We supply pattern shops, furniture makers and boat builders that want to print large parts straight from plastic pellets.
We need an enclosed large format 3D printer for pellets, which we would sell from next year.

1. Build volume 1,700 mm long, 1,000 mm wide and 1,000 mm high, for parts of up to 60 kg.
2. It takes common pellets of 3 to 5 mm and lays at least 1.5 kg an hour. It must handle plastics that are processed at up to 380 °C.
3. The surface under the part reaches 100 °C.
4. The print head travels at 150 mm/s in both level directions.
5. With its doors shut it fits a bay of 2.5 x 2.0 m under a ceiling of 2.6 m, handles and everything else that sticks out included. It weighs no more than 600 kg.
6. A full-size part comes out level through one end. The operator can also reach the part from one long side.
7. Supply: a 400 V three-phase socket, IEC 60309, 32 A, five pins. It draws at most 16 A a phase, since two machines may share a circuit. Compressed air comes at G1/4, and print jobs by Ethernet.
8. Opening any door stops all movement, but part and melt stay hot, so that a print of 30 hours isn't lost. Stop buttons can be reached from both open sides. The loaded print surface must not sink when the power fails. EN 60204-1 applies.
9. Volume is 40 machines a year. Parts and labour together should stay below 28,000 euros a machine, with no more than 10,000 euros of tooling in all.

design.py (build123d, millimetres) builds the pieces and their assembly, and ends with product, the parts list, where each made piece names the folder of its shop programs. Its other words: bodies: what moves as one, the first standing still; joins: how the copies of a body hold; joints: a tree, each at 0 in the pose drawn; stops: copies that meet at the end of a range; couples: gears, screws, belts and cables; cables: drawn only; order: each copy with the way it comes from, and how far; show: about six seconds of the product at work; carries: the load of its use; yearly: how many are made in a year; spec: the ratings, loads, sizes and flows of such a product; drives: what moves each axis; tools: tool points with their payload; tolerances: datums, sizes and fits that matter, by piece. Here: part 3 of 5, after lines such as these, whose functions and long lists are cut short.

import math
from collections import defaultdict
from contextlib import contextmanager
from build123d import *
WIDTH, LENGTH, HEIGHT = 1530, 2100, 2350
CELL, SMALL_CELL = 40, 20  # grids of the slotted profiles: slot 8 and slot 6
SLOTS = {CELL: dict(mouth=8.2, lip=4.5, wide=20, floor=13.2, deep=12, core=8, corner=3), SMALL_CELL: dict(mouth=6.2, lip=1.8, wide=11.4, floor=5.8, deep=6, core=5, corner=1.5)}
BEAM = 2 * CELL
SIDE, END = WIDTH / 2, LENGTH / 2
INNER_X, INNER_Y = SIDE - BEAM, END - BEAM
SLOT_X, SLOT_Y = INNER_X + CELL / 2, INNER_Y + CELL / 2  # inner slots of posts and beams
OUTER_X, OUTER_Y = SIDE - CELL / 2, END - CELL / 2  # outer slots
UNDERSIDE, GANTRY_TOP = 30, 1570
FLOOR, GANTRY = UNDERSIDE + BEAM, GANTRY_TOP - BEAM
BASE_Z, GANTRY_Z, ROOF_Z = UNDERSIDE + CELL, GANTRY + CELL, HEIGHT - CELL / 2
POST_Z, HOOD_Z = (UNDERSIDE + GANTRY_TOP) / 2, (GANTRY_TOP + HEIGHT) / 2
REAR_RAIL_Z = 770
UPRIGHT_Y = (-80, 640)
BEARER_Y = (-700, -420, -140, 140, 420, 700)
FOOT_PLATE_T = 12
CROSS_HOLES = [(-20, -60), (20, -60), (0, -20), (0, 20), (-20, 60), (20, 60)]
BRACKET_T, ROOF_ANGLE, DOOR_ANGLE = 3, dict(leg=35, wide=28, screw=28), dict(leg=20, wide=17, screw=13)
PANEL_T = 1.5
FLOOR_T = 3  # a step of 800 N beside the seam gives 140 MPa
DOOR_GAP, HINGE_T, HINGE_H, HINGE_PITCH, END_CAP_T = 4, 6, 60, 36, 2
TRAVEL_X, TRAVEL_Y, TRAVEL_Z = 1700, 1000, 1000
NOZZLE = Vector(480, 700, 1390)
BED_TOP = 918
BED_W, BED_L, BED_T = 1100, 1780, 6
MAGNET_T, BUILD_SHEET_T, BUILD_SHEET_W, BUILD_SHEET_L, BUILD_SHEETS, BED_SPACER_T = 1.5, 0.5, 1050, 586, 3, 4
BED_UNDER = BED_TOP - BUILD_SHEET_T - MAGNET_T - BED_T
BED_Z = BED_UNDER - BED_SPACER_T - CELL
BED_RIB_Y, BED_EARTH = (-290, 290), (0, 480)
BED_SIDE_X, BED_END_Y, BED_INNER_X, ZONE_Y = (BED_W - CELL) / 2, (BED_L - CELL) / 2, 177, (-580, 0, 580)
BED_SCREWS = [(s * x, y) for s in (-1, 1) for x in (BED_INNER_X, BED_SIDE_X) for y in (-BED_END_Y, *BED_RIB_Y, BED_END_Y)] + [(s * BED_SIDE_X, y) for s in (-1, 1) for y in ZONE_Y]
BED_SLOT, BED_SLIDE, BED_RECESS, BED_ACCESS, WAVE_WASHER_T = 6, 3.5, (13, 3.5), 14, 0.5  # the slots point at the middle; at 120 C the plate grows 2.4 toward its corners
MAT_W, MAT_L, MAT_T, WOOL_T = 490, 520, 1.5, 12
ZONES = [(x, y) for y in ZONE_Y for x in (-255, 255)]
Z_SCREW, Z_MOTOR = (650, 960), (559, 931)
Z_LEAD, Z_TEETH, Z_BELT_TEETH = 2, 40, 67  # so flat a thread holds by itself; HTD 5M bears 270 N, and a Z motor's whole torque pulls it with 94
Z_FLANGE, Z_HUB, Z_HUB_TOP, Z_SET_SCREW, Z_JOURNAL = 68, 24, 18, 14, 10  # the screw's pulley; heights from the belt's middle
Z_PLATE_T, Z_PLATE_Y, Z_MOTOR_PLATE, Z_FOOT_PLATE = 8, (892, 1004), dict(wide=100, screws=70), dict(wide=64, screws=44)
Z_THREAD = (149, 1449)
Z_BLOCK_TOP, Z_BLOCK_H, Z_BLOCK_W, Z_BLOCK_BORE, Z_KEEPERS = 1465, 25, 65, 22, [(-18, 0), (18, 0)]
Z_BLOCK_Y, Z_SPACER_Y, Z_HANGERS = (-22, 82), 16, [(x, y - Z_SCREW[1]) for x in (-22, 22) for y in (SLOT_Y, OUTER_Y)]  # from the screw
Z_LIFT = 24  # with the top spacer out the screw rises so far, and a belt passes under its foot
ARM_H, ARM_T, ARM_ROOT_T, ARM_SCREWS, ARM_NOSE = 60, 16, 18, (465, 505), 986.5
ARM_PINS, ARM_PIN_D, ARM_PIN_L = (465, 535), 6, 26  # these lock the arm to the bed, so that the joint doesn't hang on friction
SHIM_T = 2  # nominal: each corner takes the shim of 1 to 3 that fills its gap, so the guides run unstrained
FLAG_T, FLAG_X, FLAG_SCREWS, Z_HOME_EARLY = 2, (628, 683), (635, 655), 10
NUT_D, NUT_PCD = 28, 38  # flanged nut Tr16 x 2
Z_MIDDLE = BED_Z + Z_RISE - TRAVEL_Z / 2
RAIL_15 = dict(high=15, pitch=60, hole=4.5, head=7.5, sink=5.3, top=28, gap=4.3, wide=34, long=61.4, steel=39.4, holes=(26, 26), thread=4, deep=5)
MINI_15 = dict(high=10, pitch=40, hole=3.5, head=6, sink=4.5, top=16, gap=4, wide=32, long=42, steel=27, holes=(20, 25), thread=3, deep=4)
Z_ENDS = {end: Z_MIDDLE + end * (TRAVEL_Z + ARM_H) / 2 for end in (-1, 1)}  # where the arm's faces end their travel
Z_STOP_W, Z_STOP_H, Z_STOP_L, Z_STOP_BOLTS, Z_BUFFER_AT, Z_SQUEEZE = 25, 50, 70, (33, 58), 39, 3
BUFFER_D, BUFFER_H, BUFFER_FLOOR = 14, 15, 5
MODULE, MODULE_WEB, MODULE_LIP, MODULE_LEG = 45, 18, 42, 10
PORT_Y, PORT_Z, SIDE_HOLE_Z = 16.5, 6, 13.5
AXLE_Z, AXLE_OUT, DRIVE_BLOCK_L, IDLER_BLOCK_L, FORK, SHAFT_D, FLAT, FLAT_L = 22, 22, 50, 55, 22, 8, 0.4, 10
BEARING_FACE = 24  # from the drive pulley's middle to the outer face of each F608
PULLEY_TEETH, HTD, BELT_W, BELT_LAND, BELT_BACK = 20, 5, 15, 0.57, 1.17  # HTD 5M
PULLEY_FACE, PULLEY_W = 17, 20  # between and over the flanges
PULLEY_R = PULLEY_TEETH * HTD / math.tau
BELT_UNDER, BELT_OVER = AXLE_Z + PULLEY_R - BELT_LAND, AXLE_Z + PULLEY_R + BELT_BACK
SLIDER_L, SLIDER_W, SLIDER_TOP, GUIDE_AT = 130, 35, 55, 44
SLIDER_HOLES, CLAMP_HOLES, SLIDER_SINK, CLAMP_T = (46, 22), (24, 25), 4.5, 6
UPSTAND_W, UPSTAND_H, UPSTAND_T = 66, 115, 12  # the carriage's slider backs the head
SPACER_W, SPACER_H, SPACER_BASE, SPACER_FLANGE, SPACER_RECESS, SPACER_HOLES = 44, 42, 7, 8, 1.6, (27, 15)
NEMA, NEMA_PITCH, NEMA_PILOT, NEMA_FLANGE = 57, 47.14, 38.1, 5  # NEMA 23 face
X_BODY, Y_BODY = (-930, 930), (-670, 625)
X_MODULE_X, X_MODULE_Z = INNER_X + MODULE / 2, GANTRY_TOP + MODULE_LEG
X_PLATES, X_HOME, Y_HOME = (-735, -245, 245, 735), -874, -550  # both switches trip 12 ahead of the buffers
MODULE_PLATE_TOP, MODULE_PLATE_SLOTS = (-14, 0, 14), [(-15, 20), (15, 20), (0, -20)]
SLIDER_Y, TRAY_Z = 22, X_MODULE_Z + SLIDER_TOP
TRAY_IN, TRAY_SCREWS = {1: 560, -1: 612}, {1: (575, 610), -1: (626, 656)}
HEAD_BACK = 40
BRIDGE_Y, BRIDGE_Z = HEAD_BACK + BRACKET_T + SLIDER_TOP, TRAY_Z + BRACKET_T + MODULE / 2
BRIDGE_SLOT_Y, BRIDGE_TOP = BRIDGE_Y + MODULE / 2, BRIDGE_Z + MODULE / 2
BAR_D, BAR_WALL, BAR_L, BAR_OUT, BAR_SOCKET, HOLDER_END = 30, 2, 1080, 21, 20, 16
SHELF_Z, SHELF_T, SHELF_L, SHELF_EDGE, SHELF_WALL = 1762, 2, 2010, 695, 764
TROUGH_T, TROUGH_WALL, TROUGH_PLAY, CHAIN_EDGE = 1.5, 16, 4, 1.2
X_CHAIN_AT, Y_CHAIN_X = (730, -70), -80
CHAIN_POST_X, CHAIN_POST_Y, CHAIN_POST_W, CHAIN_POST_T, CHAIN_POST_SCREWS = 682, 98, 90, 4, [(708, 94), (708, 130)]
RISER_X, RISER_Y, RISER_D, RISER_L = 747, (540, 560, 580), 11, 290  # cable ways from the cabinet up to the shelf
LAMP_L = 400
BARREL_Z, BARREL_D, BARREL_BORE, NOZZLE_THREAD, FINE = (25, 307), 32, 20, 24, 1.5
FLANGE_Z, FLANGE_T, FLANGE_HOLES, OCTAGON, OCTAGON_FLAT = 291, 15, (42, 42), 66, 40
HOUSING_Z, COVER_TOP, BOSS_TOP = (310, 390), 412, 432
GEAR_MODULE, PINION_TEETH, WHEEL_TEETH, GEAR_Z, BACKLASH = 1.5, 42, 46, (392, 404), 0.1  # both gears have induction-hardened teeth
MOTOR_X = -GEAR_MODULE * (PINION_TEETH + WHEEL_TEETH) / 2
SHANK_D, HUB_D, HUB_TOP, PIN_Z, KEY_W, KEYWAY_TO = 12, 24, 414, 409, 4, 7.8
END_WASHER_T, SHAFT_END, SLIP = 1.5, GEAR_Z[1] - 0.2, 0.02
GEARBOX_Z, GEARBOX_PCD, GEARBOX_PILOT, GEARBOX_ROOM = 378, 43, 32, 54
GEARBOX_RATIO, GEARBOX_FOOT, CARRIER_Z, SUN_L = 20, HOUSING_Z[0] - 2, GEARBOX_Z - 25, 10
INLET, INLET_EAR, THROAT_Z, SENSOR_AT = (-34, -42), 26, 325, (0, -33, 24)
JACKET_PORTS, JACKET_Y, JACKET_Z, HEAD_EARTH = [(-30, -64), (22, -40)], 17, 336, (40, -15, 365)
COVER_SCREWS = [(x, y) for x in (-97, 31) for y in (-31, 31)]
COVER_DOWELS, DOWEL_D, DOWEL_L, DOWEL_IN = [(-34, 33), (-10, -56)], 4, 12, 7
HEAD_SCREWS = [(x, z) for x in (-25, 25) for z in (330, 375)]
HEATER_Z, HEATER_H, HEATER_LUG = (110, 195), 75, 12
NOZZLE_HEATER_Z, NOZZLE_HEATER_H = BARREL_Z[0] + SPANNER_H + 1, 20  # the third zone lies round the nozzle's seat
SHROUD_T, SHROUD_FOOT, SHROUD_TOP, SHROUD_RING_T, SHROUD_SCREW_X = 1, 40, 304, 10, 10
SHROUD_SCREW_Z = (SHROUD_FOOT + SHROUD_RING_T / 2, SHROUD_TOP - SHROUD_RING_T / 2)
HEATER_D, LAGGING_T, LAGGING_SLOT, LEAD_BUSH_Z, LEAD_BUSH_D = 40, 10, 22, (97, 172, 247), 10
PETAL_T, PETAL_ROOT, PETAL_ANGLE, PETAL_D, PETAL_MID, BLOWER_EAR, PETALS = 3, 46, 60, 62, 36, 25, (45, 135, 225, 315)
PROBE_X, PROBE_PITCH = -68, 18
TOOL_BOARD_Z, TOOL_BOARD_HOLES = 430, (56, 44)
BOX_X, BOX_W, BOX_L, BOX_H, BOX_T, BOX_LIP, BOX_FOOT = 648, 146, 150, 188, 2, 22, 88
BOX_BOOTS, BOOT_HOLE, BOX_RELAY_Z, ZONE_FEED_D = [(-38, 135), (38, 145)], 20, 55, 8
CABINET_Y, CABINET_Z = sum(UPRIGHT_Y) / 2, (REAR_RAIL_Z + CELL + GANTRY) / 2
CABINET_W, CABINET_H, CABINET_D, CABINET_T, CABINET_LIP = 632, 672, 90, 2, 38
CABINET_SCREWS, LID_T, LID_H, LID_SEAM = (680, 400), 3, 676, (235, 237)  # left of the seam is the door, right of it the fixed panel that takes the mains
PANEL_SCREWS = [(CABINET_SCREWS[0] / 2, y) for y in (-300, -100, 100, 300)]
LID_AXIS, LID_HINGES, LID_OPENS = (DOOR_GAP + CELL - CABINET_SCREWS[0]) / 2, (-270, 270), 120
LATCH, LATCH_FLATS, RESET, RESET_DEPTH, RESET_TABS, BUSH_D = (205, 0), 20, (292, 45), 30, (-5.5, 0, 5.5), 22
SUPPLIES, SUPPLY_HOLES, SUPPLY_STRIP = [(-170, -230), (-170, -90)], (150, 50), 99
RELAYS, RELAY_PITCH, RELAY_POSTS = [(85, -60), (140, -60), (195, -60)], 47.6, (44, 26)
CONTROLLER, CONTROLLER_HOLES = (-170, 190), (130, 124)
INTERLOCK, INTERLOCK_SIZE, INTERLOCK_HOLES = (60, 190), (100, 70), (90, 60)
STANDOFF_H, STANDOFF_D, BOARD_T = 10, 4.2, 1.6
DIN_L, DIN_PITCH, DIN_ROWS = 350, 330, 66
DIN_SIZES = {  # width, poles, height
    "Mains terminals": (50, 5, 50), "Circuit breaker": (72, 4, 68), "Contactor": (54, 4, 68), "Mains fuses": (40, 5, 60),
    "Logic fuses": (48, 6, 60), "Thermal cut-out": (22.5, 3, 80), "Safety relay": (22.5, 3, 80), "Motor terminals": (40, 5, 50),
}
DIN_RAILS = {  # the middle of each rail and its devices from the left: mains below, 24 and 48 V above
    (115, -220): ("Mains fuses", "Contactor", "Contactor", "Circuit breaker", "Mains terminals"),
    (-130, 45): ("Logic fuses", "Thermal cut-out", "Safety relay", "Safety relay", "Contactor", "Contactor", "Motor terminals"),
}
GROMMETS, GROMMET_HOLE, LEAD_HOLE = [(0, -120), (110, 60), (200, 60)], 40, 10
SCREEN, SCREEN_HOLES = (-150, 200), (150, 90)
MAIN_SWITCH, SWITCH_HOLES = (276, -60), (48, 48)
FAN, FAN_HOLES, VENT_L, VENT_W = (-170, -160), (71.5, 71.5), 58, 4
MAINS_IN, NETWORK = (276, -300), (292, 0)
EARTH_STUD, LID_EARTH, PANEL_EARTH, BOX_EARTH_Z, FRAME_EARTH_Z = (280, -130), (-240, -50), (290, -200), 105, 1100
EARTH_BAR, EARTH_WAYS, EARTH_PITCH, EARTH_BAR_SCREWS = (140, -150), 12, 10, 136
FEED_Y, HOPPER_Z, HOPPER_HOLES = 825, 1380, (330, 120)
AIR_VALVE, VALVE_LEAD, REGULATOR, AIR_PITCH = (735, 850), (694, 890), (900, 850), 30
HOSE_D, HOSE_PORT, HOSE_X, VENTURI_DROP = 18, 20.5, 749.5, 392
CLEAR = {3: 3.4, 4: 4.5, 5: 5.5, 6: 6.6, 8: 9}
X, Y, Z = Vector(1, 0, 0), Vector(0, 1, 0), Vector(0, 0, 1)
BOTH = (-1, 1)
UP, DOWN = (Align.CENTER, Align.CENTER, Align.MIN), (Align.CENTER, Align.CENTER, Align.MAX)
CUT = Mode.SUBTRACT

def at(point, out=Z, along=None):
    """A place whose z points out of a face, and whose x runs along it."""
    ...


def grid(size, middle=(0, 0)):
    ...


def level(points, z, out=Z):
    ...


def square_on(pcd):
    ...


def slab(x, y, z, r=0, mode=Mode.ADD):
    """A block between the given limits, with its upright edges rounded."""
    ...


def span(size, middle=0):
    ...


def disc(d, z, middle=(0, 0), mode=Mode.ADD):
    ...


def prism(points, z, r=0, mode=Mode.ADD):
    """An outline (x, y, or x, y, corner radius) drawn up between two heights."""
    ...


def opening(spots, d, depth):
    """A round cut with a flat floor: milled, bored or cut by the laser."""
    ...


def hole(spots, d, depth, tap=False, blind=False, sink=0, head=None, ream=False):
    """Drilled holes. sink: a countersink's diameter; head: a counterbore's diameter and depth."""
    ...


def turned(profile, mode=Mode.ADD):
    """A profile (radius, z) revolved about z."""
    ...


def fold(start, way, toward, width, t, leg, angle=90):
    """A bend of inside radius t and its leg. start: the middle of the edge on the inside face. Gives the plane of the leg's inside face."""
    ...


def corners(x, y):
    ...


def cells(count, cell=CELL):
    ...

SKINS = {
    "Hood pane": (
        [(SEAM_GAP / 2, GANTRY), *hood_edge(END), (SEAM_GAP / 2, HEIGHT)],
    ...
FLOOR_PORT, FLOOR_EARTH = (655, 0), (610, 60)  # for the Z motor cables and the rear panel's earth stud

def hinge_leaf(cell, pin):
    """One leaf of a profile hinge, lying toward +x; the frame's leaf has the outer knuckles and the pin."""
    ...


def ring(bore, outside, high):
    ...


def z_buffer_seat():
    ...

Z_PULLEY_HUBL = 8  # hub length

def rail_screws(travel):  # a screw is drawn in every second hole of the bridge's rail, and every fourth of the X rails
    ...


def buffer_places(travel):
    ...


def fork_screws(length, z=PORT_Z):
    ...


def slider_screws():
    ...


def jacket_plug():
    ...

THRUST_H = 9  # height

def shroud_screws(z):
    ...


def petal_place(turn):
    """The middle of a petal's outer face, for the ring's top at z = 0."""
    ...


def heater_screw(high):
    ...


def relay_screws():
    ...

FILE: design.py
def din_screws():
    return [(a, y) for x, y in DIN_RAILS for a in span(DIN_PITCH, x)]


def earth_bar_screws(middle=EARTH_BAR):
    return [(x, middle[1]) for x in span(EARTH_BAR_SCREWS, middle[0])]


def lid_hinge_screws(side):
    return [(LID_AXIS + side * (DOOR_GAP + CELL) / 2, y) for middle in LID_HINGES for y in span(HINGE_PITCH, middle)]


def pan(wide, long, deep, t, lip):
    """A folded pan on z = 0, open upward, with lips turned outward on the two walls across x; the lips' undersides are at z = deep."""
    slab(span(wide - 4 * t), span(long - 6 * t), (0, t))
    slab(span(wide - 6 * t), span(long - 4 * t), (0, t))
    for s in BOTH:
        fold((0, s * (long / 2 - 2 * t), t), Y * s, Z, wide - 6 * t, t, deep - t)
        fold((s * (wide / 2 - 2 * t), 0, t), X * s, Z, long - 6 * t, t, deep - 3 * t)
        fold((s * wide / 2, 0, deep - t), Z, X * s, long - 6 * t, t, lip)


def make_cabinet():
    t = CABINET_T
    with BuildPart() as cabinet:
        pan(CABINET_W, CABINET_H, CABINET_D, t, CABINET_LIP)
        opening(level(GROMMETS, t), GROMMET_HOLE, t)
        opening(level(grid(CONTROLLER_HOLES, CONTROLLER) + grid(INTERLOCK_HOLES, INTERLOCK), t), STANDOFF_D, t)
        opening([at((y - CABINET_Y, CABINET_H / 2, RISER_X - SIDE + CABINET_D), Y) for y in RISER_Y], RISER_D + 1, t)
        hole(level([p for s in SUPPLIES for p in grid(SUPPLY_HOLES, s)] + relay_screws(), t), CLEAR[4], t)
        hole(level(grid(CABINET_SCREWS) + PANEL_SCREWS + lid_hinge_screws(-1), CABINET_D + t), CLEAR[6], t)
        hole(level(din_screws() + earth_bar_screws() + [EARTH_STUD], t), CLEAR[4], t)
    return cabinet.part


def make_cabinet_door():
    t = LID_T
    with BuildPart() as door:
        prism(corners((LID_AXIS + DOOR_GAP / 2, LID_SEAM[0]), span(LID_H)), (0, t), 4)
        with BuildSketch():
            with Locations(FAN, RELAYS[1], INTERLOCK):  # air in at the fan, out over the relays and boards
                with GridLocations(1, 9, 1, 7):
                    SlotOverall(VENT_L, VENT_W)
            with Locations(LATCH):
                Circle(BUSH_D / 2 + 0.25)
                with GridLocations(1, LATCH_FLATS + 4.3, 1, 2):
                    Rectangle(BUSH_D, 4, mode=CUT)
        extrude(amount=t, mode=CUT)
        opening(level([SCREEN], t), 12, t)
        hole(level(lid_hinge_screws(1), t), CLEAR[5], t)
        hole(level(grid(SCREEN_HOLES, SCREEN) + grid(FAN_HOLES, FAN) + [LID_EARTH], t), CLEAR[4], t)
    return door.part


def make_mains_panel():
    t = LID_T
    with BuildPart() as sheet:
        prism(corners((LID_SEAM[1], CABINET_W / 2 + CELL), span(LID_H)), (0, t), 4)
        slab(span(15, NETWORK[0]), span(17, NETWORK[1]), (0, t), mode=CUT)
        for d, spots in ((12, grid(CABINET_SCREWS)[2:]), (42, [MAIN_SWITCH]), (32.4, [MAINS_IN]), (BUSH_D + 0.3, [RESET])):
            opening(level(spots, t), d, t)
        hole(level(PANEL_SCREWS, t), CLEAR[6], t)
        hole(level(grid(SWITCH_HOLES, MAIN_SWITCH) + [PANEL_EARTH], t), CLEAR[4], t)
    return sheet.part


def make_cabinet_hinge_frame_leaf():
    with BuildPart() as leaf:
        add(hinge_leaf(CELL, True))
        slab((7, 33), span(HINGE_H), (-HINGE_T - LID_T, -HINGE_T), 2)  # makes up the door's thickness
        hole(level([((DOOR_GAP + CELL) / 2, y) for y in span(HINGE_PITCH)], -HINGE_T), CLEAR[5], LID_T)
        with BuildSketch(Plane.XZ):  # the stop
            Polygon((7, 0), (16, 0), *[tuple((X * r).rotate(Axis.Z, 180 - LID_OPENS))[:2] for r in (16, 7)], align=None)
        extrude(amount=10, both=True)
    return leaf.part


def make_cabinet_hinge_door_leaf():
    return hinge_leaf(CELL, False)


def make_cabinet_latch():
    with BuildPart() as barrel:
        disc(BUSH_D, (-18, 0))
        slab(span(BUSH_D), span(LATCH_FLATS), (-18, 0), mode=Mode.INTERSECT)
        disc(28, (0, 4))
        disc(12.1, (-18, 4), mode=CUT)
    return barrel.part


def make_cabinet_latch_cam():
    with BuildPart() as cam:
        disc(12, (-18.2, -2))
        slab(span(7), span(7), (-2, 4))  # for the square key
        slab((-9, 22), span(18), (-21.2, -18.2))
        slab((19, 22), span(18), (-18.2, -LID_T))
        slab((19, 45), span(18), (-LID_T - 3, -LID_T))
    return cam.part


def make_reset_switch():
    with BuildPart() as switch:
        turned([(0, -RESET_DEPTH), (10, -RESET_DEPTH), (10, -16), (BUSH_D / 2, -16), (BUSH_D / 2, 0), (12.5, 0), (12.5, 1.4), (11.7, 2.2), (8.6, 2.2), (8.6, -3.4), (0, -3.4)])
        for x in RESET_TABS:
            slab(span(0.5, x), span(2.8), (-RESET_DEPTH - 7, -RESET_DEPTH))
    return switch.part


def make_reset_button():
    with BuildPart() as button:
        disc(17, (-0.3, 2.5))
    return button.part


def hex_nut(d, flats, high):
    with BuildPart() as nut:
        with BuildSketch():
            RegularPolygon(flats / 2, 6, major_radius=False)
            Circle(d / 2, mode=CUT)
        extrude(amount=high)
    return nut.part


def make_panel_nut():
    return hex_nut(BUSH_D, 25, 3)


def power_supply():
    with BuildPart() as supply:
        slab(span(215), span(115), (0, 30))
        slab((90.5, 108), span(115), (14, 30), mode=CUT)
        for y in cells(9, 9.5):
            disc(6, (14, 17), (SUPPLY_STRIP, y))
        disc(56, (28, 30), (-45, 0), CUT)
        opening(level(grid(SUPPLY_HOLES), 0, -Z), 4, 5.5)
    return supply.part


def make_logic_supply():
    return power_supply()


def make_motor_supply():
    return power_supply()


def make_din_rail():  # EN 60715, 35 x 7.5
    half = [(13.5, 0), (13.5, 6.5), (17.5, 6.5), (17.5, 7.5), (12.5, 7.5), (12.5, 1)]
    with BuildPart() as bar:
        with BuildSketch(Plane.YZ):
            Polygon(*half, *[(-y, z) for y, z in half[::-1]], align=None)
        extrude(amount=DIN_L / 2, both=True)
        hole(level([(x, 0) for x in span(DIN_PITCH)], 1), CLEAR[4], 1)
    return bar.part


def din_device(name):
    wide, poles, high = DIN_SIZES[name]
    with BuildPart() as device:
        slab(span(wide), span(85), (3, high - 18))
        slab(span(wide), span(45), (high - 18, high))
        slab(span(wide), span(35), (6.5, 7.5), mode=CUT)
        slab(span(wide), span(34), (3, 7.5), mode=CUT)  # the foot's two claws catch under the rail's lips
        opening(level([(x, y) for x in cells(poles, wide / poles) for y in span(DIN_ROWS)], high - 18), 6, 4)
    return device.part


def make_mains_terminals():
    return din_device("Mains terminals")


def make_circuit_breaker():
    return din_device("Circuit breaker")


def make_contactor():
    return din_device("Contactor")


def make_safety_relay():
    return din_device("Safety relay")


def make_thermal_cut_out():
    return din_device("Thermal cut-out")


def make_mains_fuses():
    return din_device("Mains fuses")


def make_logic_fuses():
    return din_device("Logic fuses")


def make_motor_terminals():
    return din_device("Motor terminals")


def make_earth_bar():
    with BuildPart() as bar:
        slab(span(EARTH_BAR_SCREWS + 12), span(10), (0, 10))
        opening(level([(x, 0) for x in cells(EARTH_WAYS, EARTH_PITCH)], 10), 5, 4)
        opening(level(earth_bar_screws((0, 0)), 0, -Z), 4, 10)
    return bar.part


def make_earth_lug():
    with BuildPart() as lug:
        slab((-5, 18), span(10), (0, 1), 4)
        disc(4.3, (0, 1), mode=CUT)
    return lug.part


def make_touch_screen():
    with BuildPart() as screen:
        slab(span(185), span(120), (0, 18), 6)
        slab(span(155), span(88), (17, 18), mode=CUT)
        opening(level(grid(SCREEN_HOLES), 0, -Z), 4, 10)
    return screen.part


def make_main_switch():
    with BuildPart() as switch:
        slab(span(64), span(64), (0, 62), 4)
        disc(8.1, (0, 20), mode=CUT)
        opening(level(grid(SWITCH_HOLES), 0, -Z), 4, 10)
    return switch.part


def make_main_switch_knob():
    with BuildPart() as knob:
        disc(8, (-0.1, 19.9))
        disc(40, (-8, -0.1))
        slab(span(10), span(38), (-28, -8), 4)
    return knob.part


def make_cabinet_fan():
    with BuildPart() as fan:
        slab(span(80), span(80), (0, 25), 4)
        disc(76, (0, 25), mode=CUT)
        disc(32, (2, 25))
        with Locations((0, 0, 14)):
            with PolarLocations(26.5, 7):
                Box(24, 18, 1.2, rotation=(40, 0, 0))
        opening(level(grid(FAN_HOLES), 0, -Z), 4, 10)
    return fan.part


def make_mains_gland():
    with BuildPart() as gland:
        turned([(9, -12), (16, -12), (16, 0), (20, 0), (20, 20), (13, 30), (9, 30)])
    return gland.part


def make_mains_gland_nut():
    return hex_nut(32, 41, 7)


def make_mains_plug():
    with BuildPart() as plug:
        turned([(0, 0), (14, 0), (18, 30), (36, 55), (36, 120), (31.5, 120), (31.5, 165), (28, 165), (28, 125), (0, 125)])
        with Locations((0, 0, 125)):
            with PolarLocations(15, 5):
                Cylinder(3, 36, align=UP)
    return plug.part


def make_network_socket():
    with BuildPart() as socket:
        slab(span(20), span(22), (0, 2), 1)
        slab(span(15), span(17), (-28, 0))
        slab(span(8), span(18), (-LID_T - 3, -LID_T))  # spring clips
        slab(span(11.8), span(8), (-12, 2), mode=CUT)  # RJ45
    return socket.part


def make_pellet_hopper():
    """Hangs on its back at z = 0; y is up."""
    with BuildPart() as hopper:
        for wall, mode in ((0, Mode.ADD), (3, CUT)):
            for y, wide, deep in ((90 - wall, 300, 130), (-170, 300, 130), (-370, 40, 40)):
                with BuildSketch(Plane.XZ.offset(-y)):
                    with Locations((0, deep / 2)):
                        RectangleRounded(wide - 2 * wall, deep - 2 * wall, 12 - wall)
            loft(ruled=True, mode=mode)
        slab(span(HOPPER_HOLES[0] + 24), span(HOPPER_HOLES[1] + 30), (0, 3), 6)
        opening([at((0, 90, 65), Y)], 100, 3)
        hole(level(grid(HOPPER_HOLES), 3), CLEAR[5], 3)
    return hopper.part


def make_venturi():
    """Under the hopper: air enters from -x, the pellets leave through the panel."""
    with BuildPart() as venturi:
        slab(span(60), (-410, -370), (0, 40), 3)
        disc(HOSE_D + 6, (-12, 0), (0, -VENTURI_DROP))
        opening([at((0, -370, 20), Y)], 26, 22)
        disc(HOSE_D, (-12, 30), (0, -VENTURI_DROP), CUT)
        opening([at((-30, -VENTURI_DROP, 20), -X)], 6, 24)
    return venturi.part


def make_air_valve():
    with BuildPart() as valve:
        slab(span(44), span(27), (0, 22), 2)
        slab((-60, -22), span(22), (0, 30), 2)
        opening(level([(x, 0) for x in span(AIR_PITCH)], 0, -Z), 4, 7)
    return valve.part


def make_filter_regulator():
    with BuildPart() as regulator:
        slab(span(44), span(36), (0, 44), 3)
        with Locations(at((0, -95, 24), Y)):
            Cylinder(16, 150, align=UP)  # bowl below, knob above
        disc(34, (44, 58))
        opening([at((22, 0, 22), X)], 13.2, 10)  # G1/4 inlet
        opening(level([(x, 0) for x in span(AIR_PITCH)], 0, -Z), 4, 7)
    return regulator.part


# ---------------------------------------------------------------- fasteners

SCREW_KINDS = {"Cap": "ISO4762", "Button": "ISO7380", "Countersunk": "ISO10642", "Set": "ISO4026"}


def make_screw(kind, d, length):
    r, tip = d / 2, 0.12 * d
    shank = [(0, -length), (r - tip, -length), (r, tip - length)]
    if kind == "Cap":
        rim = {3: 5.5, 4: 7, 5: 8.5, 6: 10, 8: 13}[d] / 2
        head, key = [(r, 0), (rim, 0), (rim, 0.9 * d), (0.9 * rim, d)], {3: 2.5, 4: 3, 5: 4, 6: 5, 8: 6}[d]
    elif kind == "Button":
        head, key = [(r, 0), (0.95 * d, 0), (0.95 * d, 0.08 * d), (0.8 * d, 0.3 * d), (0.45 * d, 0.55 * d)], {3: 2, 4: 2.5, 5: 3}[d]
    elif kind == "Countersunk":
        rim = {5: 11.2, 6: 13.4, 8: 17.9}[d] / 2
        head, key = [(r, r - rim), (rim, 0)], {5: 3, 6: 4, 8: 5}[d]
    else:
        head, key = [(r, 0)], d / 2
    with BuildPart() as screw:
        turned([*shank, *head, (0, head[-1][1])])
        with BuildSketch(Plane.XY.offset(head[-1][1])):
            RegularPolygon(key / 2, 6, major_radius=False)
        extrude(amount=-0.45 * d, mode=CUT)
    return screw.part


HAMMER = {CELL: dict(long=19, wide=7.8, thick=5, bevel=2.5, neck=2.2), SMALL_CELL: dict(long=10, wide=5.8, thick=3.1, bevel=2, neck=1.3)}


def make_hammer_nut(cell, d):
    """Drawn turned and tight; the slot runs along x and its lips' undersides are at z = 0."""
    n = HAMMER[cell]
    half = [(n["long"] / 2 - n["bevel"], -n["thick"]), (n["long"] / 2, n["bevel"] - n["thick"]), (n["long"] / 2, 0)]
    with BuildPart() as nut:
        with BuildSketch(Plane.YZ):
            Polygon(*half, *[(-y, z) for y, z in half[::-1]], align=None)
        extrude(amount=n["wide"] / 2, both=True)
        a, b, c = n["wide"] / 2, n["long"] / 2, n["wide"] / 4
        prism([(a, -b), (a, b - c), (a - c, b), (-a, b), (-a, c - b), (c - a, -b)], (-n["thick"], 0), mode=Mode.INTERSECT)  # two corners are off, so that it turns one way
        disc(n["wide"], (0, n["neck"]))
        disc(d, (-n["thick"], n["neck"]), mode=CUT)
    return nut.part


def make_lock_nut(d):
    flats, high, top = {4: (7, 3.2, 5), 5: (8, 4.7, 6.2)}[d]
    with BuildPart() as nut:
        with BuildSketch():
            RegularPolygon(flats / 2, 6, major_radius=False)
        extrude(amount=high)
        disc(flats - 0.5, (high, top))
        disc(d, (0, top), mode=CUT)
    return nut.part


def flanged_screw(length):  # ISO 7380-2, M5
    with BuildPart() as screw:
        add(make_screw("Button", 5, length))
        disc(11.8, (0, 1))
    return screw.part


def make_bed_screw():
    return flanged_screw(16)


def make_keeper_screw():
    return flanged_screw(10)


def make_board_standoff():
    return ring(3, STANDOFF_D, STANDOFF_H)


# ---------------------------------------------------------------- the assembly, in the order in which it is put together

places, bodies = defaultdict(list), defaultdict(list, frame=[])
joins, joints, stops, couples, cables = [], [], [], [], []
benches, earths = [[]], {}
CABLE_BEND = 3.2  # radius, in diameters
HAMMER_NAMES = {CELL: "Hammer nut", SMALL_CELL: "Small hammer nut"}
LOCK = "thread lock"
M5_BUTTON, FRAME_BOLT, SET_SCREW = ("Button", 5, 12), ("Cap", 8, 50), ("Set", 4, 6, LOCK)


def xyz(vector):
    return [round(v, 4) for v in Vector(vector)]


def out_of(place):
    return Plane(place).z_dir


def copy(name, place, body="frame"):
    places[name].append(place)
    bodies[body].append(f"{name}-{len(places[name])}")
    return bodies[body][-1]


def step(names, way, travel=60):
    benches[-1].append({"put": names, "from": xyz(way), "travel": travel})
    return names


def put(name, place, way=None, body="frame", travel=60):
    return step([copy(name, place, body)], way or out_of(place), travel)[0]


def wind(name, place, body):
    benches[-1].append({"put": [copy(name, place, body)], "in_place": "wound"})
    return bodies[body][-1]


@contextmanager
def aside(name, *path):
    """What is put together in this block is built on a bench, and then comes in along the path."""
    benches.append([])
    yield
    steps = benches.pop()
    benches[-1] += [{"group": name, "steps": steps}, {"put": ["@" + name], "path": [xyz(move) for move in path]}]


def wire(d, *route, finish="black rubber"):
    """A cable along corner points (x, y, z, and a bend radius if it isn't the usual one). A name in the route is the body that carries the points after it."""
    body, points, through = "frame", [], []
    for item in route:
        if isinstance(item, str):
            body = item
        else:
            x, y, z, radius = (*item, CABLE_BEND * d)[:4]
            points.append((body, Vector(x, y, z), radius))
    ways = [(b[1] - a[1]).normalized() for a, b in zip(points, points[1:])]
    for (body, point, radius), before, after in zip(points, [ways[0], *ways], [*ways, ways[-1]]):
        reach = radius * math.tan(math.radians(before.get_angle(after)) / 2)
        for spot, way in ((point - before * reach, before), (point + after * reach, after)):
            if not through or math.dist(through[-1][1], spot) > 0.5:
                through.append([body, xyz(spot), xyz(way)])
    bends = [b for a, b, c in zip(through, through[1:], through[2:]) if not a[::2] == b[::2] == c[::2]]
    cables.append({"d": d, "finish": finish, "through": [through[0], *bends, through[-1]]})


def point(place, x=0, y=0, z=0):
    return (place * Pos(x, y, z)).position


def screws(size, spots, body="frame", lift=0, then=()):
    """then: further moves on the screws' way out, where they sit in a tight place."""
    kind, d, length, *lock = size
    ways = defaultdict(list)
    for spot in spots:
        ways[tuple(xyz(out_of(spot)))].append(copy(", ".join([f"{kind} screw M{d}x{length}", *lock]), spot * Pos(0, 0, lift), body))
    for way, names in ways.items():
        if then:
            benches[-1].append({"put": names, "path": [xyz(move) for move in (Vector(way) * (length + 0.3), *then)]})
        else:
            step(names, way, length + 8 - min(lift, 0))


def bolts(spots, body="frame"):
    """Through bolts whose heads bear on a slot's floor."""
    screws(FRAME_BOLT, spots, body, -SLOTS[CELL]["deep"])

def deep_bolts(spots):
    """In an 80 profile the heads pass the first core and the hollow, and bear on the second core."""
    screws(FRAME_BOLT, spots, lift=-CELL - SLOTS[CELL]["deep"])


def lock_nuts(d, spots, grip, body="frame"):
    """Nuts behind thin sheet, so far under the spots."""
    step([copy(f"Lock nut M{d}", spot * at((0, 0, -grip), -Z), body) for spot in spots], -out_of(spots[0]), 12)


def earth_lug(name, place, body="frame"):
    put("Earth lug", place, body=body, travel=20)
    earths[name] = point(place, 13, 0, 1)


def earth_stud(name, face, t, path=(), body="frame"):
    """A screw through the sheet, with one lug and a nut on a patch of that face that is left bare. path: their way out of a tight place."""
    screws(("Button", 4, 10 if t < 3 else 12), [face * at((0, 0, -t), -Z)], body)
    earth_lug(name, face, body)
    lock_nuts(4, [face * at((0, 0, 0), -Z)], 1, body)
    if path:
        benches[-1][-2:] = [{"put": last["put"], "path": [xyz(move) for move in path]} for last in benches[-1][-2:]]


def nuts(d, spots, body="frame", cell=CELL):
    """Hammer nuts drop into the slot and turn a quarter. Each spot lies on the profile's face, with its x along the slot."""
    for spot in spots:
        put(f"{HAMMER_NAMES[cell]} M{d}", spot * Pos(0, 0, -SLOTS[cell]["lip"]), body=body, travel=20)
        benches[-1][-1]["turn"] = {"at": xyz(spot.position), "axis": xyz(out_of(spot)), "angle": 90}


def mount(name, place, spots, t, size=M5_BUTTON, body="frame", cell=CELL, way=None, then=(), path=()):
    """Nuts, a piece of thickness t, and its screws."""
    nuts(size[1], spots, body, cell)
    piece = put(name, place, way or out_of(spots[0]), body, 30)
    if path:
        benches[-1][-1] = {"put": [piece], "path": [xyz(move) for move in path]}
    screws(size, spots, body, t, then)
    return piece


def on(place, points, z=0, out=Z):
    return [place * spot for spot in level(points, z, out)]


def turns(name, parent, place):
    joints.append({"name": name, "type": "hinge", "on": parent, "moves": name, "at": xyz(place.position), "axis": xyz(out_of(place))})


def bearing(size, place, way, shaft_body, seat_body, travel=60):  # inner rings and shafts are drawn at one size; their "press" is a light fit (j5), and shoulders locate them
    return step([copy(f"Bearing {size} inner ring", place, shaft_body), copy(f"Bearing {size} outer ring", place, seat_body)], way, travel)


def wall(normal):
    """The frame's outer face toward that side, with y up."""
    return at(normal * (SIDE if normal.X else END), normal, Z.cross(normal))


def skin_seats(name, face, flip):
    return [face * at((-x if flip else x, y, 0), Z, Y if upright else X) for x, y, upright in SKINS[name][1]]


def skin_place(face, t, flip):
    return face * Pos(0, 0, t) * Rot(0, 180, 0) if flip else face


def cover(name, face, t=PANEL_T, flip=False, path=()):
    return mount(name, skin_place(face, t, flip), skin_seats(name, face, flip), t, then=path, path=path)


def angle(name, sizes, nook, **more):
    """A corner angle; nook: the corner, with x along one profile and z along the other."""
    inward = (Plane(nook).x_dir + out_of(nook)).normalized()
    mount(name, nook, [nook * at((sizes["screw"], 0, 0)), nook * at((0, 0, sizes["screw"]), X, Z)], BRACKET_T, way=inward, then=[inward * 50], **more)


def long_wall(side):
    name, x = "Rear" if side > 0 else "Front", side * (SIDE - CELL)
    put(f"{name} base beam", at((x, 0, BASE_Z), Y, X), Z)
    if side > 0:
        for y in UPRIGHT_Y:
            put("Lower upright", Pos(OUTER_X, y, (FLOOR + REAR_RAIL_Z - CELL) / 2))
            deep_bolts(level([(OUTER_X, y + c) for c in cells(2)], UNDERSIDE, -Z))
        put("Rear rail", at((OUTER_X, 0, REAR_RAIL_Z), Y, X), Z)
        for y in UPRIGHT_Y:
            put("Upper upright", Pos(OUTER_X, y, CABINET_Z))
            face = at((SIDE - CELL, y, REAR_RAIL_Z), -X, -Y)
            mount("Cross plate", face, [face * at((a, b, 0), Z, Y if a else X) for a, b in CROSS_HOLES], BRACKET_T)
    put(f"{name} gantry beam", at((x, 0, GANTRY_Z), Y, X), Z)
    if side > 0:
        deep_bolts(level([(OUTER_X, y + c) for y in UPRIGHT_Y for c in cells(2)], GANTRY_TOP))
    for end in BOTH:
        y = end * (END - CELL)
        put(f"{'Far' if end > 0 else 'Near'} {name.lower()} post", Pos(x, y, POST_Z), Y * end)
        rows = [(x + c, z - CELL / 2) for c in cells(2) for z in (BASE_Z, GANTRY_Z)] + [(OUTER_X, REAR_RAIL_Z + c) for c in cells(2) if side > 0]
        deep_bolts([at((a, end * END, z), Y * end) for a, z in rows])
        sole = at((x, y, UNDERSIDE), -Z)
        put("Foot plate", sole)
        screws(("Countersunk", 8, 25), on(sole, grid((CELL, CELL)), FOOT_PLATE_T))
        put("Levelling foot", Pos(x, y, 0), -Z)


def build_frame():
    with aside("rear wall", Z * 100):
        long_wall(1)
    rows = [(y, FLOOR - CELL / 2) for y in BEARER_Y]
    rows += [(y + c, z + CELL / 2) for y in span(LENGTH - BEAM) for c in cells(2) for z in (BASE_Z, GANTRY_Z)]
    for name, z in (("Base end beam", BASE_Z), ("Gantry end beam", GANTRY_Z)):
        put(name, at((0, CELL - END, z), X), -X)
    with aside("far wall", -X * 200):
        put("Far upright", Pos(0, OUTER_Y, (FLOOR + GANTRY) / 2))
        for name, z, s in (("Far base beam", BASE_Z, -1), ("Far gantry beam", GANTRY_Z, 1)):
            put(name, at((0, END - CELL, z), X), Z * s)
            deep_bolts(level([(c, OUTER_Y) for c in cells(2)], z + s * CELL, Z * s))
    for y in BEARER_Y:
        put("Floor bearer", at((0, y, FLOOR - CELL / 2), X), -X)
    deep_bolts([at((SIDE, y, z), X) for y, z in rows])
    with aside("front wall", -X * 200):
        long_wall(-1)
    deep_bolts([at((-SIDE, y, z), -X) for y, z in rows])


CORNERS = [(sx, sy) for sx in BOTH for sy in BOTH]


def z_switch(sx, sy, end):
    """The upper one gives home; the lower one is the limit, and squares the bed while a print stands on it."""
    return at((sx * INNER_X, sy * OUTER_Y, Z_ENDS[end] - end * Z_HOME_EARLY), -X * sx, -Z * sx * sy)


def build_z_drive(number, sx, sy):
    spindle, rotor, facing = f"Z screw {number}", f"Z rotor {number}", Rot(0, 0, 90 - 90 * sy)
    screw, motor = Pos(sx * Z_SCREW[0], sy * Z_SCREW[1]), Pos(sx * Z_MOTOR[0], sy * Z_MOTOR[1], FLOOR)
    belt_z = Z_THREAD[0] - Z_HUB_TOP

    guide = at((sx * SLOT_X, sy * INNER_Y, Z_MIDDLE), -Y * sy, Z)
    seats = on(guide, [(s * k * RAIL_15["pitch"], 0) for s in BOTH for k in (2, 5, 9)])  # a screw is drawn in about every third hole
    nuts(4, seats)
    step([copy("Z rail", guide), copy("Z guide block", guide * Pos(BED_Z - Z_MIDDLE, 0), "bed")], -Y * sy, 200)
    screws(("Cap", 4, 20), seats, lift=RAIL_15["high"] - RAIL_15["sink"])

    mount("Z foot plate", screw * Pos(0, 0, FLOOR) * facing, level([(x, sy * SLOT_Y) for x in span(Z_FOOT_PLATE["screws"], sx * Z_SCREW[0])], FLOOR), Z_PLATE_T, ("Countersunk", 6, 16))
    seats = level([(x, sy * SLOT_Y) for x in span(Z_MOTOR_PLATE["screws"], sx * Z_MOTOR[0])], FLOOR)
    nuts(6, seats)
    with aside(f"Z motor unit {number}", Z * 150):
        case, shaft = step([copy("Z motor", motor), copy("Z motor rotor", motor, rotor)], Z)
        hub = motor * Pos(0, 0, belt_z - FLOOR - PULLEY_W / 2 - Z_PULLEY_HUBL)
        small = put("Z motor pulley", hub, Z, rotor)
        screws(SET_SCREW, [hub * at(way * out + Z * Z_PULLEY_HUBL / 2, way) for way, out in ((X, 9.5), (Y, 10))], rotor)  # the first bears on the shaft's flat
        put("Z motor plate", motor * facing)
        screws(("Cap", 4, 12), on(motor, grid((NEMA_PITCH,) * 2), -NEMA_FLANGE, -Z))
    toward = screw.position - motor.position + Z * FLOOR
    band = wind("Z belt", at(point(motor, z=belt_z - FLOOR), Z, toward.normalized()), "frame")  # laid on slack; the screw is lowered into its loop

    hangers = on(screw * facing, Z_HANGERS, GANTRY, -Z)
    nuts(6, hangers)
    with aside(f"Z screw unit {number}", Z * Z_LIFT, -Y * sy * 200, -X * sx * 200):
        flange, nose = screw * Pos(0, 0, BED_Z - ARM_H / 2), at((0, sy * ARM_NOSE, BED_Z), Y * sy, X * sx)
        lead_screw, lead_nut = step([copy("Lead screw", screw, spindle), copy("Lead nut", flange, "bed")], Z)
        arm = put("Z arm", at((0, 0, BED_Z), Z * sx * sy, X * sx), Z, "bed", 700)
        screws(("Cap", 5, 20), on(flange, grid(square_on(NUT_PCD)), -10, -Z), "bed")
        put("Z flag", nose, None, "bed")
        screws(("Button", 4, 8), on(nose, [(x, 0) for x in FLAG_SCREWS], FLAG_T), "bed")
        top = put("Z top block", screw * Pos(0, 0, Z_BLOCK_TOP) * facing)
        upper = bearing("7001", screw * Pos(0, 0, Z_THREAD[1]), Z, spindle, "frame")
        step([copy("Keeper screw", spot) for spot in on(screw, Z_KEEPERS, Z_BLOCK_TOP)], Z, 18)
        put("Screw lock nut", screw * Pos(0, 0, Z_BLOCK_TOP), Z, spindle)
        large = put("Z screw pulley", screw * Pos(0, 0, belt_z), -Z, spindle)
        screws(SET_SCREW, [screw * at((11 - FLAT, 0, belt_z + Z_SET_SCREW), X)], spindle)
        put("Screw spacer", screw * Pos(0, 0, FLOOR + Z_PLATE_T), -Z, spindle)
        lower = bearing("6900", screw * Pos(0, 0, FLOOR + Z_PLATE_T - 6), -Z, spindle, "frame")
    screws(("Cap", 4, 20), on(guide, grid(RAIL_15["holes"], (BED_Z - Z_MIDDLE, 0)), RAIL_15["top"] + ARM_T), "bed", then=[-Y * sy * 100])
    put("Z top spacer", screw * Pos(0, 0, (Z_BLOCK_TOP + GANTRY) / 2) * facing, -X * sx, travel=100)
    screws(("Cap", 6, 60), hangers, lift=GANTRY - Z_BLOCK_TOP + Z_BLOCK_H)
    screws(("Cap", 6, 16), seats, lift=Z_PLATE_T)  # with the motor plate pulled back until the belt is tight
    joins.extend([[upper[0], lead_screw, "press"], [upper[1], top, "press"], [lower[0], lead_screw, "press"]])

    for end, z in Z_ENDS.items():
        stop = at((sx * SLOT_X, sy * INNER_Y, z), -X * sy * end, -Y * sy)
        with aside(f"{'upper' if end > 0 else 'lower'} Z stop {number}", -Y * sy * 100):
            put("Z stop", stop, Z)
            stops.append({"joint": "Z", "at": z - end * ARM_H / 2 - BED_Z, "between": [arm, put("End buffer", stop * z_buffer_seat())]})
            screws(("Cap", 4, 12), [stop * z_buffer_seat()], lift=BUFFER_FLOOR)
        deep_bolts([at((sx * SLOT_X, sy * END, z + end * bolt), Y * sy) for bolt in Z_STOP_BOLTS])
        mount("Home switch", z_switch(sx, sy, end), [z_switch(sx, sy, end)], 3, then=[-X * sx * 20])
    turns(spindle, "frame", screw * Pos(0, 0, Z_THREAD[1]))
    turns(rotor, "frame", motor)
    couples.append({"follows": spindle, "drive": "Z", "ratio": -360 / Z_LEAD, "between": [lead_screw, lead_nut], "unit": True})
    couples.append({"follows": rotor, "drive": spindle, "between": [small, large], "belt": band})
    return [case, shaft]


def build_floor():
    floor, seats = Pos(0, 0, FLOOR), skin_seats("Floor panel", Pos(0, 0, FLOOR), False)
    nuts(5, seats)
    way = Z * 100, -X * 360
    with aside("rear floor", *way):
        rear = put("Rear floor panel", floor)
        earth_stud("floor", floor * Pos(*FLOOR_EARTH, FLOOR_T), FLOOR_T)
    screws(M5_BUTTON, seats, lift=FLOOR_T, then=way)
    cover("Floor panel", floor * Rot(0, 0, 180), FLOOR_T, path=(Z * 100, X * 360))
    joins.append([put("Panel grommet", floor * Pos(*FLOOR_PORT, FLOOR_T)), rear, "snap"])


def zone_box_place(y):
    return at((BOX_X, y, FLOOR + FLOOR_T + BOX_H), -Z, Y)


def zone_box_seats(y):
    return [at((SLOT_X, y + s * BOX_FOOT, FLOOR), Z, Y) for s in BOTH]


def build_zone_box(number, y):
    place = zone_box_place(y)
    with aside(f"zone box {number}", Z * 20, -X * 200):
        box = put("Zone box", place, Z)
        joins.append([put("Zone box back", place, -Z, travel=200), box, "weld"])
        put("Zone controller", place * Rot(180, 0, 0), travel=100)
        put("Zone controller clamp", place * Rot(180, 0, 0), -Z, travel=200)
        put("Solid state relay", place * at((0, BOX_W / 2 - BOX_T, BOX_H - BOX_RELAY_Z), -Y), -Z, travel=100)
        screws(("Button", 4, 8), [place * at((x, BOX_W / 2, BOX_H - BOX_RELAY_Z), Y) for x in span(RELAY_PITCH)])
        earth_stud(y, place * at((0, BOX_W / 2 - BOX_T, BOX_H - BOX_EARTH_Z), -Y), BOX_T, (-X * 40, -Z * 150))
        joins.extend([put(name, place * at((x, -BOX_W / 2, BOX_H - z), -Y)), box, "snap"] for name, (x, z) in zip(("Twin cable boot", "Cable boot"), BOX_BOOTS))
    screws(("Button", 5, 16), zone_box_seats(y), lift=FLOOR_T + BOX_T)


def build_bed():
    top = BED_Z + CELL
    arms = [at((sx * x, sy * BED_L / 2, BED_Z + c), Y * sy) for sx, sy in CORNERS for x in ARM_SCREWS for c in cells(2)]
    with aside("bed", -X * 1500):
        for y in BED_RIB_Y:
            put("Bed rib", at((0, y, BED_Z), X), Z, "bed")
        for s in BOTH:
            put("Bed side beam", at((s * BED_SIDE_X, 0, BED_Z), Y * s, X * s), X * s, "bed")
            bolts([at((s * BED_W / 2, y, BED_Z + c), X * s) for y in BED_RIB_Y for c in cells(2)], "bed")
        for s in BOTH:
            put("Bed end beam", at((0, s * (BED_L - CELL) / 2, BED_Z), X * s, Y * s), Y * s, "bed")
            bolts([at((x, s * BED_L / 2, z), Y * s) for x, z in grid((2 * BED_SIDE_X, CELL), (0, BED_Z))], "bed")
        seats = [at((x, y, top), Z, Y if abs(x) == BED_SIDE_X and abs(y) < BED_END_Y else X) for x, y in BED_SCREWS]
        nuts(5, seats, "bed")
        step([copy("Bed spacer", seat, "bed") for seat in seats], Z)
        with aside("heated plate", Z * 100):
            plate = put("Bed plate", Pos(0, 0, BED_UNDER), Z, "bed")
            lug = at((*BED_EARTH, BED_UNDER), -Z, Y)
            earth_lug("bed", lug, "bed")
            screws(("Button", 4, 6), [lug], "bed", 1)
            for x, y in ZONES:
                mat = put("Heater mat", Pos(x, y, BED_UNDER - MAT_T), -Z, "bed")
                joins.extend([[mat, plate, "glue"], [put("Bed insulation", Pos(x, y, BED_UNDER - MAT_T - WOOL_T), -Z, "bed"), mat, "glue"]])
        for name, lift in (("Wave washer", 0), ("Bed screw", WAVE_WASHER_T)):  # the screws only just flatten the washers, so the plate slides under them
            step([copy(name, seat * Pos(0, 0, BED_SPACER_T + BED_T - BED_RECESS[1] + lift), "bed") for seat in seats], Z)
        magnet = put("Magnet sheet", Pos(0, 0, BED_UNDER + BED_T), Z, "bed")
        joins.append([magnet, plate, "glue"])
        joins.extend([put("Build sheet", Pos(0, y, BED_TOP - BUILD_SHEET_T), Z, "bed"), magnet, "magnet"] for y in cells(BUILD_SHEETS, BUILD_SHEET_L + 1))
        nuts(6, arms, "bed")
    for sx, sy in CORNERS:
        put("Bed shim", at((0, sy * BED_L / 2, BED_Z), Y * sy, X * sx), -Z, "bed", 80)
    screws(("Cap", 6, 30), arms, "bed", SHIM_T + ARM_ROOT_T)
    for number, (sx, sy) in enumerate(CORNERS, 1):
        joins.extend([put("Arm pin", at((sx * x, sy * (BED_L / 2 + SHIM_T + ARM_ROOT_T - ARM_PIN_L), BED_Z), Y * sy), None, "bed"), f"Z arm-{number}", "press"] for x in ARM_PINS)


def build_module(name, axis, place, ends, travel, slider_at, side, fixed, moving):
    """One belt module on its bench. side: the way along its y toward the motor."""
    shaft_body, idler_body = f"{name} shaft", f"{name} idler"
    along, up = Plane(place).x_dir, out_of(place)
    put("X module body" if axis == "X" else "Bridge beam", place, up, fixed)
    track, slider = place * Pos(0, 0, MODULE_WEB), place * Pos(slider_at, 0)
    blocks = step([copy(f"{axis} rail", track, fixed), *(copy(f"{axis} guide block", track * Pos(slider_at + s * GUIDE_AT, 0), moving) for s in BOTH)], up)[1:]
    screws(("Cap", 3, 12), on(track, rail_screws(travel), MINI_15["high"] - MINI_15["sink"]), fixed)
    for x, block, end in zip(buffer_places(travel), blocks, span(travel, -slider_at)):
        stops.append({"joint": axis, "at": end, "between": [block, put("End buffer", track * Pos(x, 0), up, fixed)]})
        screws(("Cap", 4, 12), on(track, [(x, 0)], BUFFER_FLOOR), fixed)

    end = place * Pos(ends[1], 0)
    axle = end * at((AXLE_OUT, 0, AXLE_Z), Y * side)
    outward, motor = out_of(axle), axle * at((0, 0, MODULE / 2 + SPACER_H), -Z, X * side)
    with aside(f"{name} drive", along * 80):
        housing = put("Drive block", end, up, fixed)
        wheel = axle * Rot(0, 0, 90 + 90 * side)
        pulley = put("Drive pulley", wheel, up, shaft_body)
        with aside(f"{name} shaft and bearing", -outward * 80):  # the shaft's head stands on the anvil while each bearing is pressed on
            shaft = put("Drive shaft", wheel, outward, shaft_body, 80)
            rings = [bearing("F608", axle * Pos(0, 0, -BEARING_FACE), outward, shaft_body, fixed, 80)]
        rings.append(bearing("F608", axle * at((0, 0, BEARING_FACE), -Z), outward, shaft_body, fixed))
        screws(SET_SCREW, [wheel * at((0, 10 - FLAT, 0), Y)], shaft_body)
        put("Shaft spacer", axle * Pos(0, 0, BEARING_FACE), outward, shaft_body)
        coupling = put("Shaft coupling", axle * Pos(0, 0, 27), outward, shaft_body)
        put("Spacer housing", axle * Pos(0, 0, MODULE / 2), outward, fixed)
        screws(("Cap", 4, 12), on(axle, grid(SPACER_HOLES), MODULE / 2 + SPACER_BASE), fixed)
        case, rotor = step([copy("Axis motor", motor, fixed), copy("Axis motor rotor", motor, shaft_body)], outward)
        screws(("Cap", 4, 12), on(motor, grid((NEMA_PITCH,) * 2), -NEMA_FLANGE, -Z), fixed)
    screws(("Cap", 5, 60), [end * spot for spot in fork_screws(DRIVE_BLOCK_L)], fixed)
    joins.extend([[coupling, shaft, "clamp"], [coupling, rotor, "clamp"], *([inner, shaft, "press"] for inner, _ in rings), *([outer, housing, "press"] for _, outer in rings)])

    end = place * Pos(ends[0], 0) * Rot(0, 0, 180)
    pin = end * at((AXLE_OUT, 0, AXLE_Z), Y)
    put("Idler block", end, -along, fixed)
    screws(("Cap", 5, 65), [end * spot for spot in fork_screws(IDLER_BLOCK_L)], fixed)
    idler = put("Idler pulley", pin, up, idler_body)
    put("Idler axle", pin, None, fixed)
    screws(("Cap", 4, 40, LOCK), [end * spot for spot in fork_screws(IDLER_BLOCK_L, AXLE_Z)], fixed)  # these pull the belt tight

    put("Belt clamp", slider * Pos(0, 0, BELT_UNDER - CLAMP_T), up, moving)
    band = wind(f"{axis} belt", place * at((ends[0] - AXLE_OUT, 0, AXLE_Z), Y), fixed)
    put(f"{axis} slider", slider, up, moving)
    screws(("Cap", 3, 20, LOCK), on(slider, slider_screws() + grid(CLAMP_HOLES), SLIDER_TOP - SLIDER_SINK), moving)
    home = place * at((X_HOME if axis == "X" else Y_HOME, side * MODULE / 2, SIDE_HOLE_Z), Y * side, -X * side)
    put("Home switch", home, None, fixed)
    screws(("Button", 5, 10), [home], fixed, 3, [out_of(home) * 20])

    turns(shaft_body, fixed, place * at((ends[1] + AXLE_OUT, 0, AXLE_Z), Y))
    turns(idler_body, fixed, place * at((ends[0] - AXLE_OUT, 0, AXLE_Z), Y))
    couples.append({"follows": shaft_body, "drive": axis, "ratio": 360 / (PULLEY_TEETH * HTD), "cable": True})  # a toothed belt, clamped to the slider
    pitch_line = [point(place, x, 0, AXLE_Z + PULLEY_R) for x in (slider_at, ends[1], ends[1] + AXLE_OUT)]
    wire(1, moving, pitch_line[0], fixed, pitch_line[1], shaft_body, pitch_line[2])
    couples.append({"follows": idler_body, "drive": shaft_body, "between": [idler, pulley], "belt": band})
    return [case, rotor]


def build_x_module(name, side):
    with aside(f"{name} module", Z * 100):
        motor = build_module(name, "X", at((side * X_MODULE_X, 0, X_MODULE_Z), Z, Y), X_BODY, TRAVEL_X, NOZZLE.Y + SLIDER_Y, side, "frame", "bridge")
    for y in X_PLATES:
        face = at((side * INNER_X, y, GANTRY_Z), -X * side, -Y * side)
        mount("Module plate", face, on(face, MODULE_PLATE_SLOTS), BRACKET_T)
        screws(("Button", 5, 10), on(face, [(x, X_MODULE_Z + SIDE_HOLE_Z - GANTRY_Z) for x in MODULE_PLATE_TOP], BRACKET_T))
    return motor


def build_bridge():
    tray, under = Pos(0, NOZZLE.Y, TRAY_Z), TRAY_Z + BRACKET_T
    slot, back = NOZZLE.Y + BRIDGE_SLOT_Y, NOZZLE.Y + BRIDGE_Y + MODULE
    with aside("bridge", Z * 150):
        motor = build_module("Y", "Y", at((0, NOZZLE.Y + BRIDGE_Y, BRIDGE_Z), -Y), Y_BODY, TRAVEL_Y, NOZZLE.X, 1, "bridge", "carriage")
        for s, name in ((-1, "Front"), (1, "Rear")):
            mount(f"{name} bridge tray", tray, level([(s * x, slot) for x in TRAY_SCREWS[s]], under, -Z), BRACKET_T, body="bridge")
        seats = [at((x, back, BRIDGE_Z), Y) for x in span(BAR_L + HOLDER_END)]
        nuts(6, seats, "bridge")
        with aside("bar", Y * 80):
            put("Bridge bar", at((-BAR_L / 2, back + BAR_OUT, BRIDGE_Z), X), Z, "bridge")
            for s in BOTH:
                put("Bar holder", at((s * BAR_L / 2, back, BRIDGE_Z), -X * s, Y), X * s, "bridge")
        screws(("Cap", 6, 50), seats, "bridge", 2 * BAR_OUT)
        put("Chain post", tray * Pos(0, 0, BRACKET_T), Z, "bridge")
        screws(("Button", 5, 16), on(tray, CHAIN_POST_SCREWS, BRACKET_T + CHAIN_POST_T), "bridge", then=[Z * 60])
        lock_nuts(5, on(tray, CHAIN_POST_SCREWS), 0, "bridge")
        lamp = at((0, slot, under), -Z)
        mount("Work lamp", lamp, on(lamp, [(x, 0) for x in span(LAMP_L)]), 3, body="bridge")
    screws(M5_BUTTON, on(tray, [p for s in BOTH for p in grid(SLIDER_HOLES[::-1], (s * X_MODULE_X, SLIDER_Y))], BRACKET_T), "bridge")
    return motor


def board(name, face, holes, sheet, t, body="frame"):
    """A board on four standoffs that are pressed in from the sheet's far face."""
    joins.extend([put("Board standoff", spot, -out_of(face), body), sheet, "press"] for spot in on(face, grid(holes), -t))
    put(name, face * Pos(0, 0, STANDOFF_H - t), None, body)
    screws(("Button", 3, 10), on(face, grid(holes), STANDOFF_H - t + BOARD_T), body)


def build_head():
    head, body = Pos(NOZZLE), "carriage"
    top = HOUSING_Z[1]

    def lifted(z, x=0, y=0):
        return head * Pos(x, y, z)

    with aside("bracket", -Y * 150):
        bracket = put("Head bracket", head, Z, body)
        board("Tool board", head * at((0, HEAD_BACK + BRACKET_T, TOOL_BOARD_Z), Y), TOOL_BOARD_HOLES, bracket, BRACKET_T, body)
    screws(M5_BUTTON, [at((x, NOZZLE.Y + HEAD_BACK, z), -Y) for x, z in grid(SLIDER_HOLES, (NOZZLE.X, BRIDGE_Z))], body)
    with aside("extruder", -Y * 200):
        housing = put("Feed housing", head, Z, body)
        in_mesh = lifted(0, MOTOR_X) * Rot(0, 0, 180 / PINION_TEETH)
        case, rotor, shaft = step([copy("Extruder motor", lifted(0, MOTOR_X), body), copy("Extruder motor rotor", in_mesh, "extruder rotor"), copy("Extruder motor shaft", in_mesh, "pinion")], -Z, 120)
        screws(("Cap", 4, 12), on(head, grid(square_on(GEARBOX_PCD), (MOTOR_X, 0)), top - 6), body)
        screw = put("Extruder screw", head, Z, "extruder", 380)
        lower = bearing("6001", lifted(top - 8), Z, "extruder", body)
        put("Gear shim", lifted(top), Z, "extruder")
        wheel = put("Screw gear", head, Z, "extruder")
        pin = put("Gear pin", head * at((0, 1 - HUB_D / 2, PIN_Z), Y), Y, "extruder")
        pinion = put("Motor pinion", in_mesh, Z, "pinion")
        put("End washer", lifted(GEAR_Z[1], MOTOR_X), Z, "pinion")
        screws(("Button", 4, 8, LOCK), [lifted(GEAR_Z[1], MOTOR_X)], "pinion", END_WASHER_T)
        thrust = head * at((0, 0, HUB_TOP + THRUST_H), -Z)  # its shaft washer's "press" is a j6 fit, and its balls turn with the screw
        washer, *_ = step([copy("Thrust shaft washer", thrust, "extruder"), copy("Thrust balls", thrust, "extruder"), copy("Thrust housing washer", thrust, body)], Z)
        upper = bearing("6801", lifted(HUB_TOP + 9.5), Z, "extruder", body)
        joins.extend([put("Dowel pin", spot, Z, body), housing, "press"] for spot in on(head, COVER_DOWELS, top - DOWEL_IN))
        lid = put("Gear cover", head, Z, body)
        screws(("Cap", 4, 30), on(head, COVER_SCREWS, COVER_TOP), body)
        inlet = lifted(COVER_TOP, *INLET)
        put("Pellet receiver", inlet, Z, body)
        screws(("Cap", 4, 12), on(inlet, [(x, 0) for x in span(2 * INLET_EAR)], 5), body)
        put("Level sensor", inlet * at(SENSOR_AT, -Y), None, body)
        step([copy("Coolant fitting", head * at((x, y, JACKET_Z), -Y), body) for x, y in JACKET_PORTS], -Y)
        screws(("Set", 8, 8, "thread sealant"), [head * jacket_plug()], body)
        earth_lug("head", head * at(HEAD_EARTH, X, -Z), body)
        screws(("Button", 4, 8), [head * at(HEAD_EARTH, X)], body, 1)
        joins.extend([a, b, "press"] for a, b in ((lower[0], screw), (lower[1], housing), (upper[0], screw), (upper[1], lid), (washer, screw), (pin, wheel)))

        put("Heat break", lifted(BARREL_Z[1]), -Z, body, 300)
        with aside("barrel", -Z * 300):
            barrel = put("Barrel", head, Z, body)
            put("Barrel flange", lifted(FLANGE_Z), -Z, body, 300)
            joins.extend([put("Band heater", lifted(z), -Z, body, 300), barrel, "clamp"] for z in HEATER_Z[::-1])
            joins.append([put("Nozzle heater", lifted(NOZZLE_HEATER_Z), -Z, body), barrel, "clamp"])
            screws(("Cap", 4, 12), [lifted(NOZZLE_HEATER_Z) * heater_screw(NOZZLE_HEATER_H), *(lifted(z) * heater_screw(HEATER_H) for z in HEATER_Z)], body)
            put("Nozzle", head, -Z, body)
        screws(("Cap", 5, 30), on(head, grid(FLANGE_HOLES), FLANGE_Z, -Z), body)
        put("Barrel lagging", head, -Z, body, 300)
        foot = lifted(SHROUD_FOOT)
        put("Shroud half", head, -Y, body)
        put("Shroud ring", foot, -Z, body)
        step([copy("Lead bush", head * at((OCTAGON / 2, 0, z), X), body) for z in LEAD_BUSH_Z], Y)
        put("Shroud half", lifted(SHROUD_FOOT + SHROUD_TOP) * Rot(180, 0, 0), Y, body)
        screws(("Button", 4, 6), [head * spot for z in SHROUD_SCREW_Z for spot in shroud_screws(z)], body, SHROUD_T)
        with aside("blowers", -Z * 120):
            put("Blower ring", foot, Z, body)
            for turn in PETALS:
                put("Blower", foot * petal_place(turn), None, body)
                screws(("Button", 3, 10), on(foot * petal_place(turn), [(x, 0) for x in span(2 * BLOWER_EAR)], -PETAL_T, -Z), body)
            put("Touch probe", foot * Pos(PROBE_X, 0), Z, body)
            screws(("Button", 3, 10), on(foot, [(PROBE_X, y) for y in span(PROBE_PITCH)], -PETAL_T, -Z), body)
        screws(("Button", 4, 8), on(foot, grid(FLANGE_HOLES), -PETAL_T, -Z), body)
    screws(("Button", 5, 25), [head * at((x, HEAD_BACK + BRACKET_T + UPSTAND_T, z), Y) for x, z in HEAD_SCREWS], body)
    turns("extruder", body, lifted(top))
    turns("pinion", body, lifted(top, MOTOR_X))
    turns("extruder rotor", body, lifted(GEARBOX_FOOT, MOTOR_X))
    couples.append({"follows": "pinion", "drive": "extruder", "ratio": -WHEEL_TEETH / PINION_TEETH, "between": [pinion, wheel]})
    couples.append({"follows": "extruder rotor", "drive": "pinion", "ratio": GEARBOX_RATIO, "between": [rotor, shaft], "unit": True})
    return [case, rotor]


X_CHAIN_PLACE, Y_CHAIN_PLACE = at((*X_CHAIN_AT, SHELF_Z + TROUGH_T), Z, Y), Pos(Y_CHAIN_X, NOZZLE.Y + BRIDGE_SLOT_Y, BRIDGE_TOP + TROUGH_T)
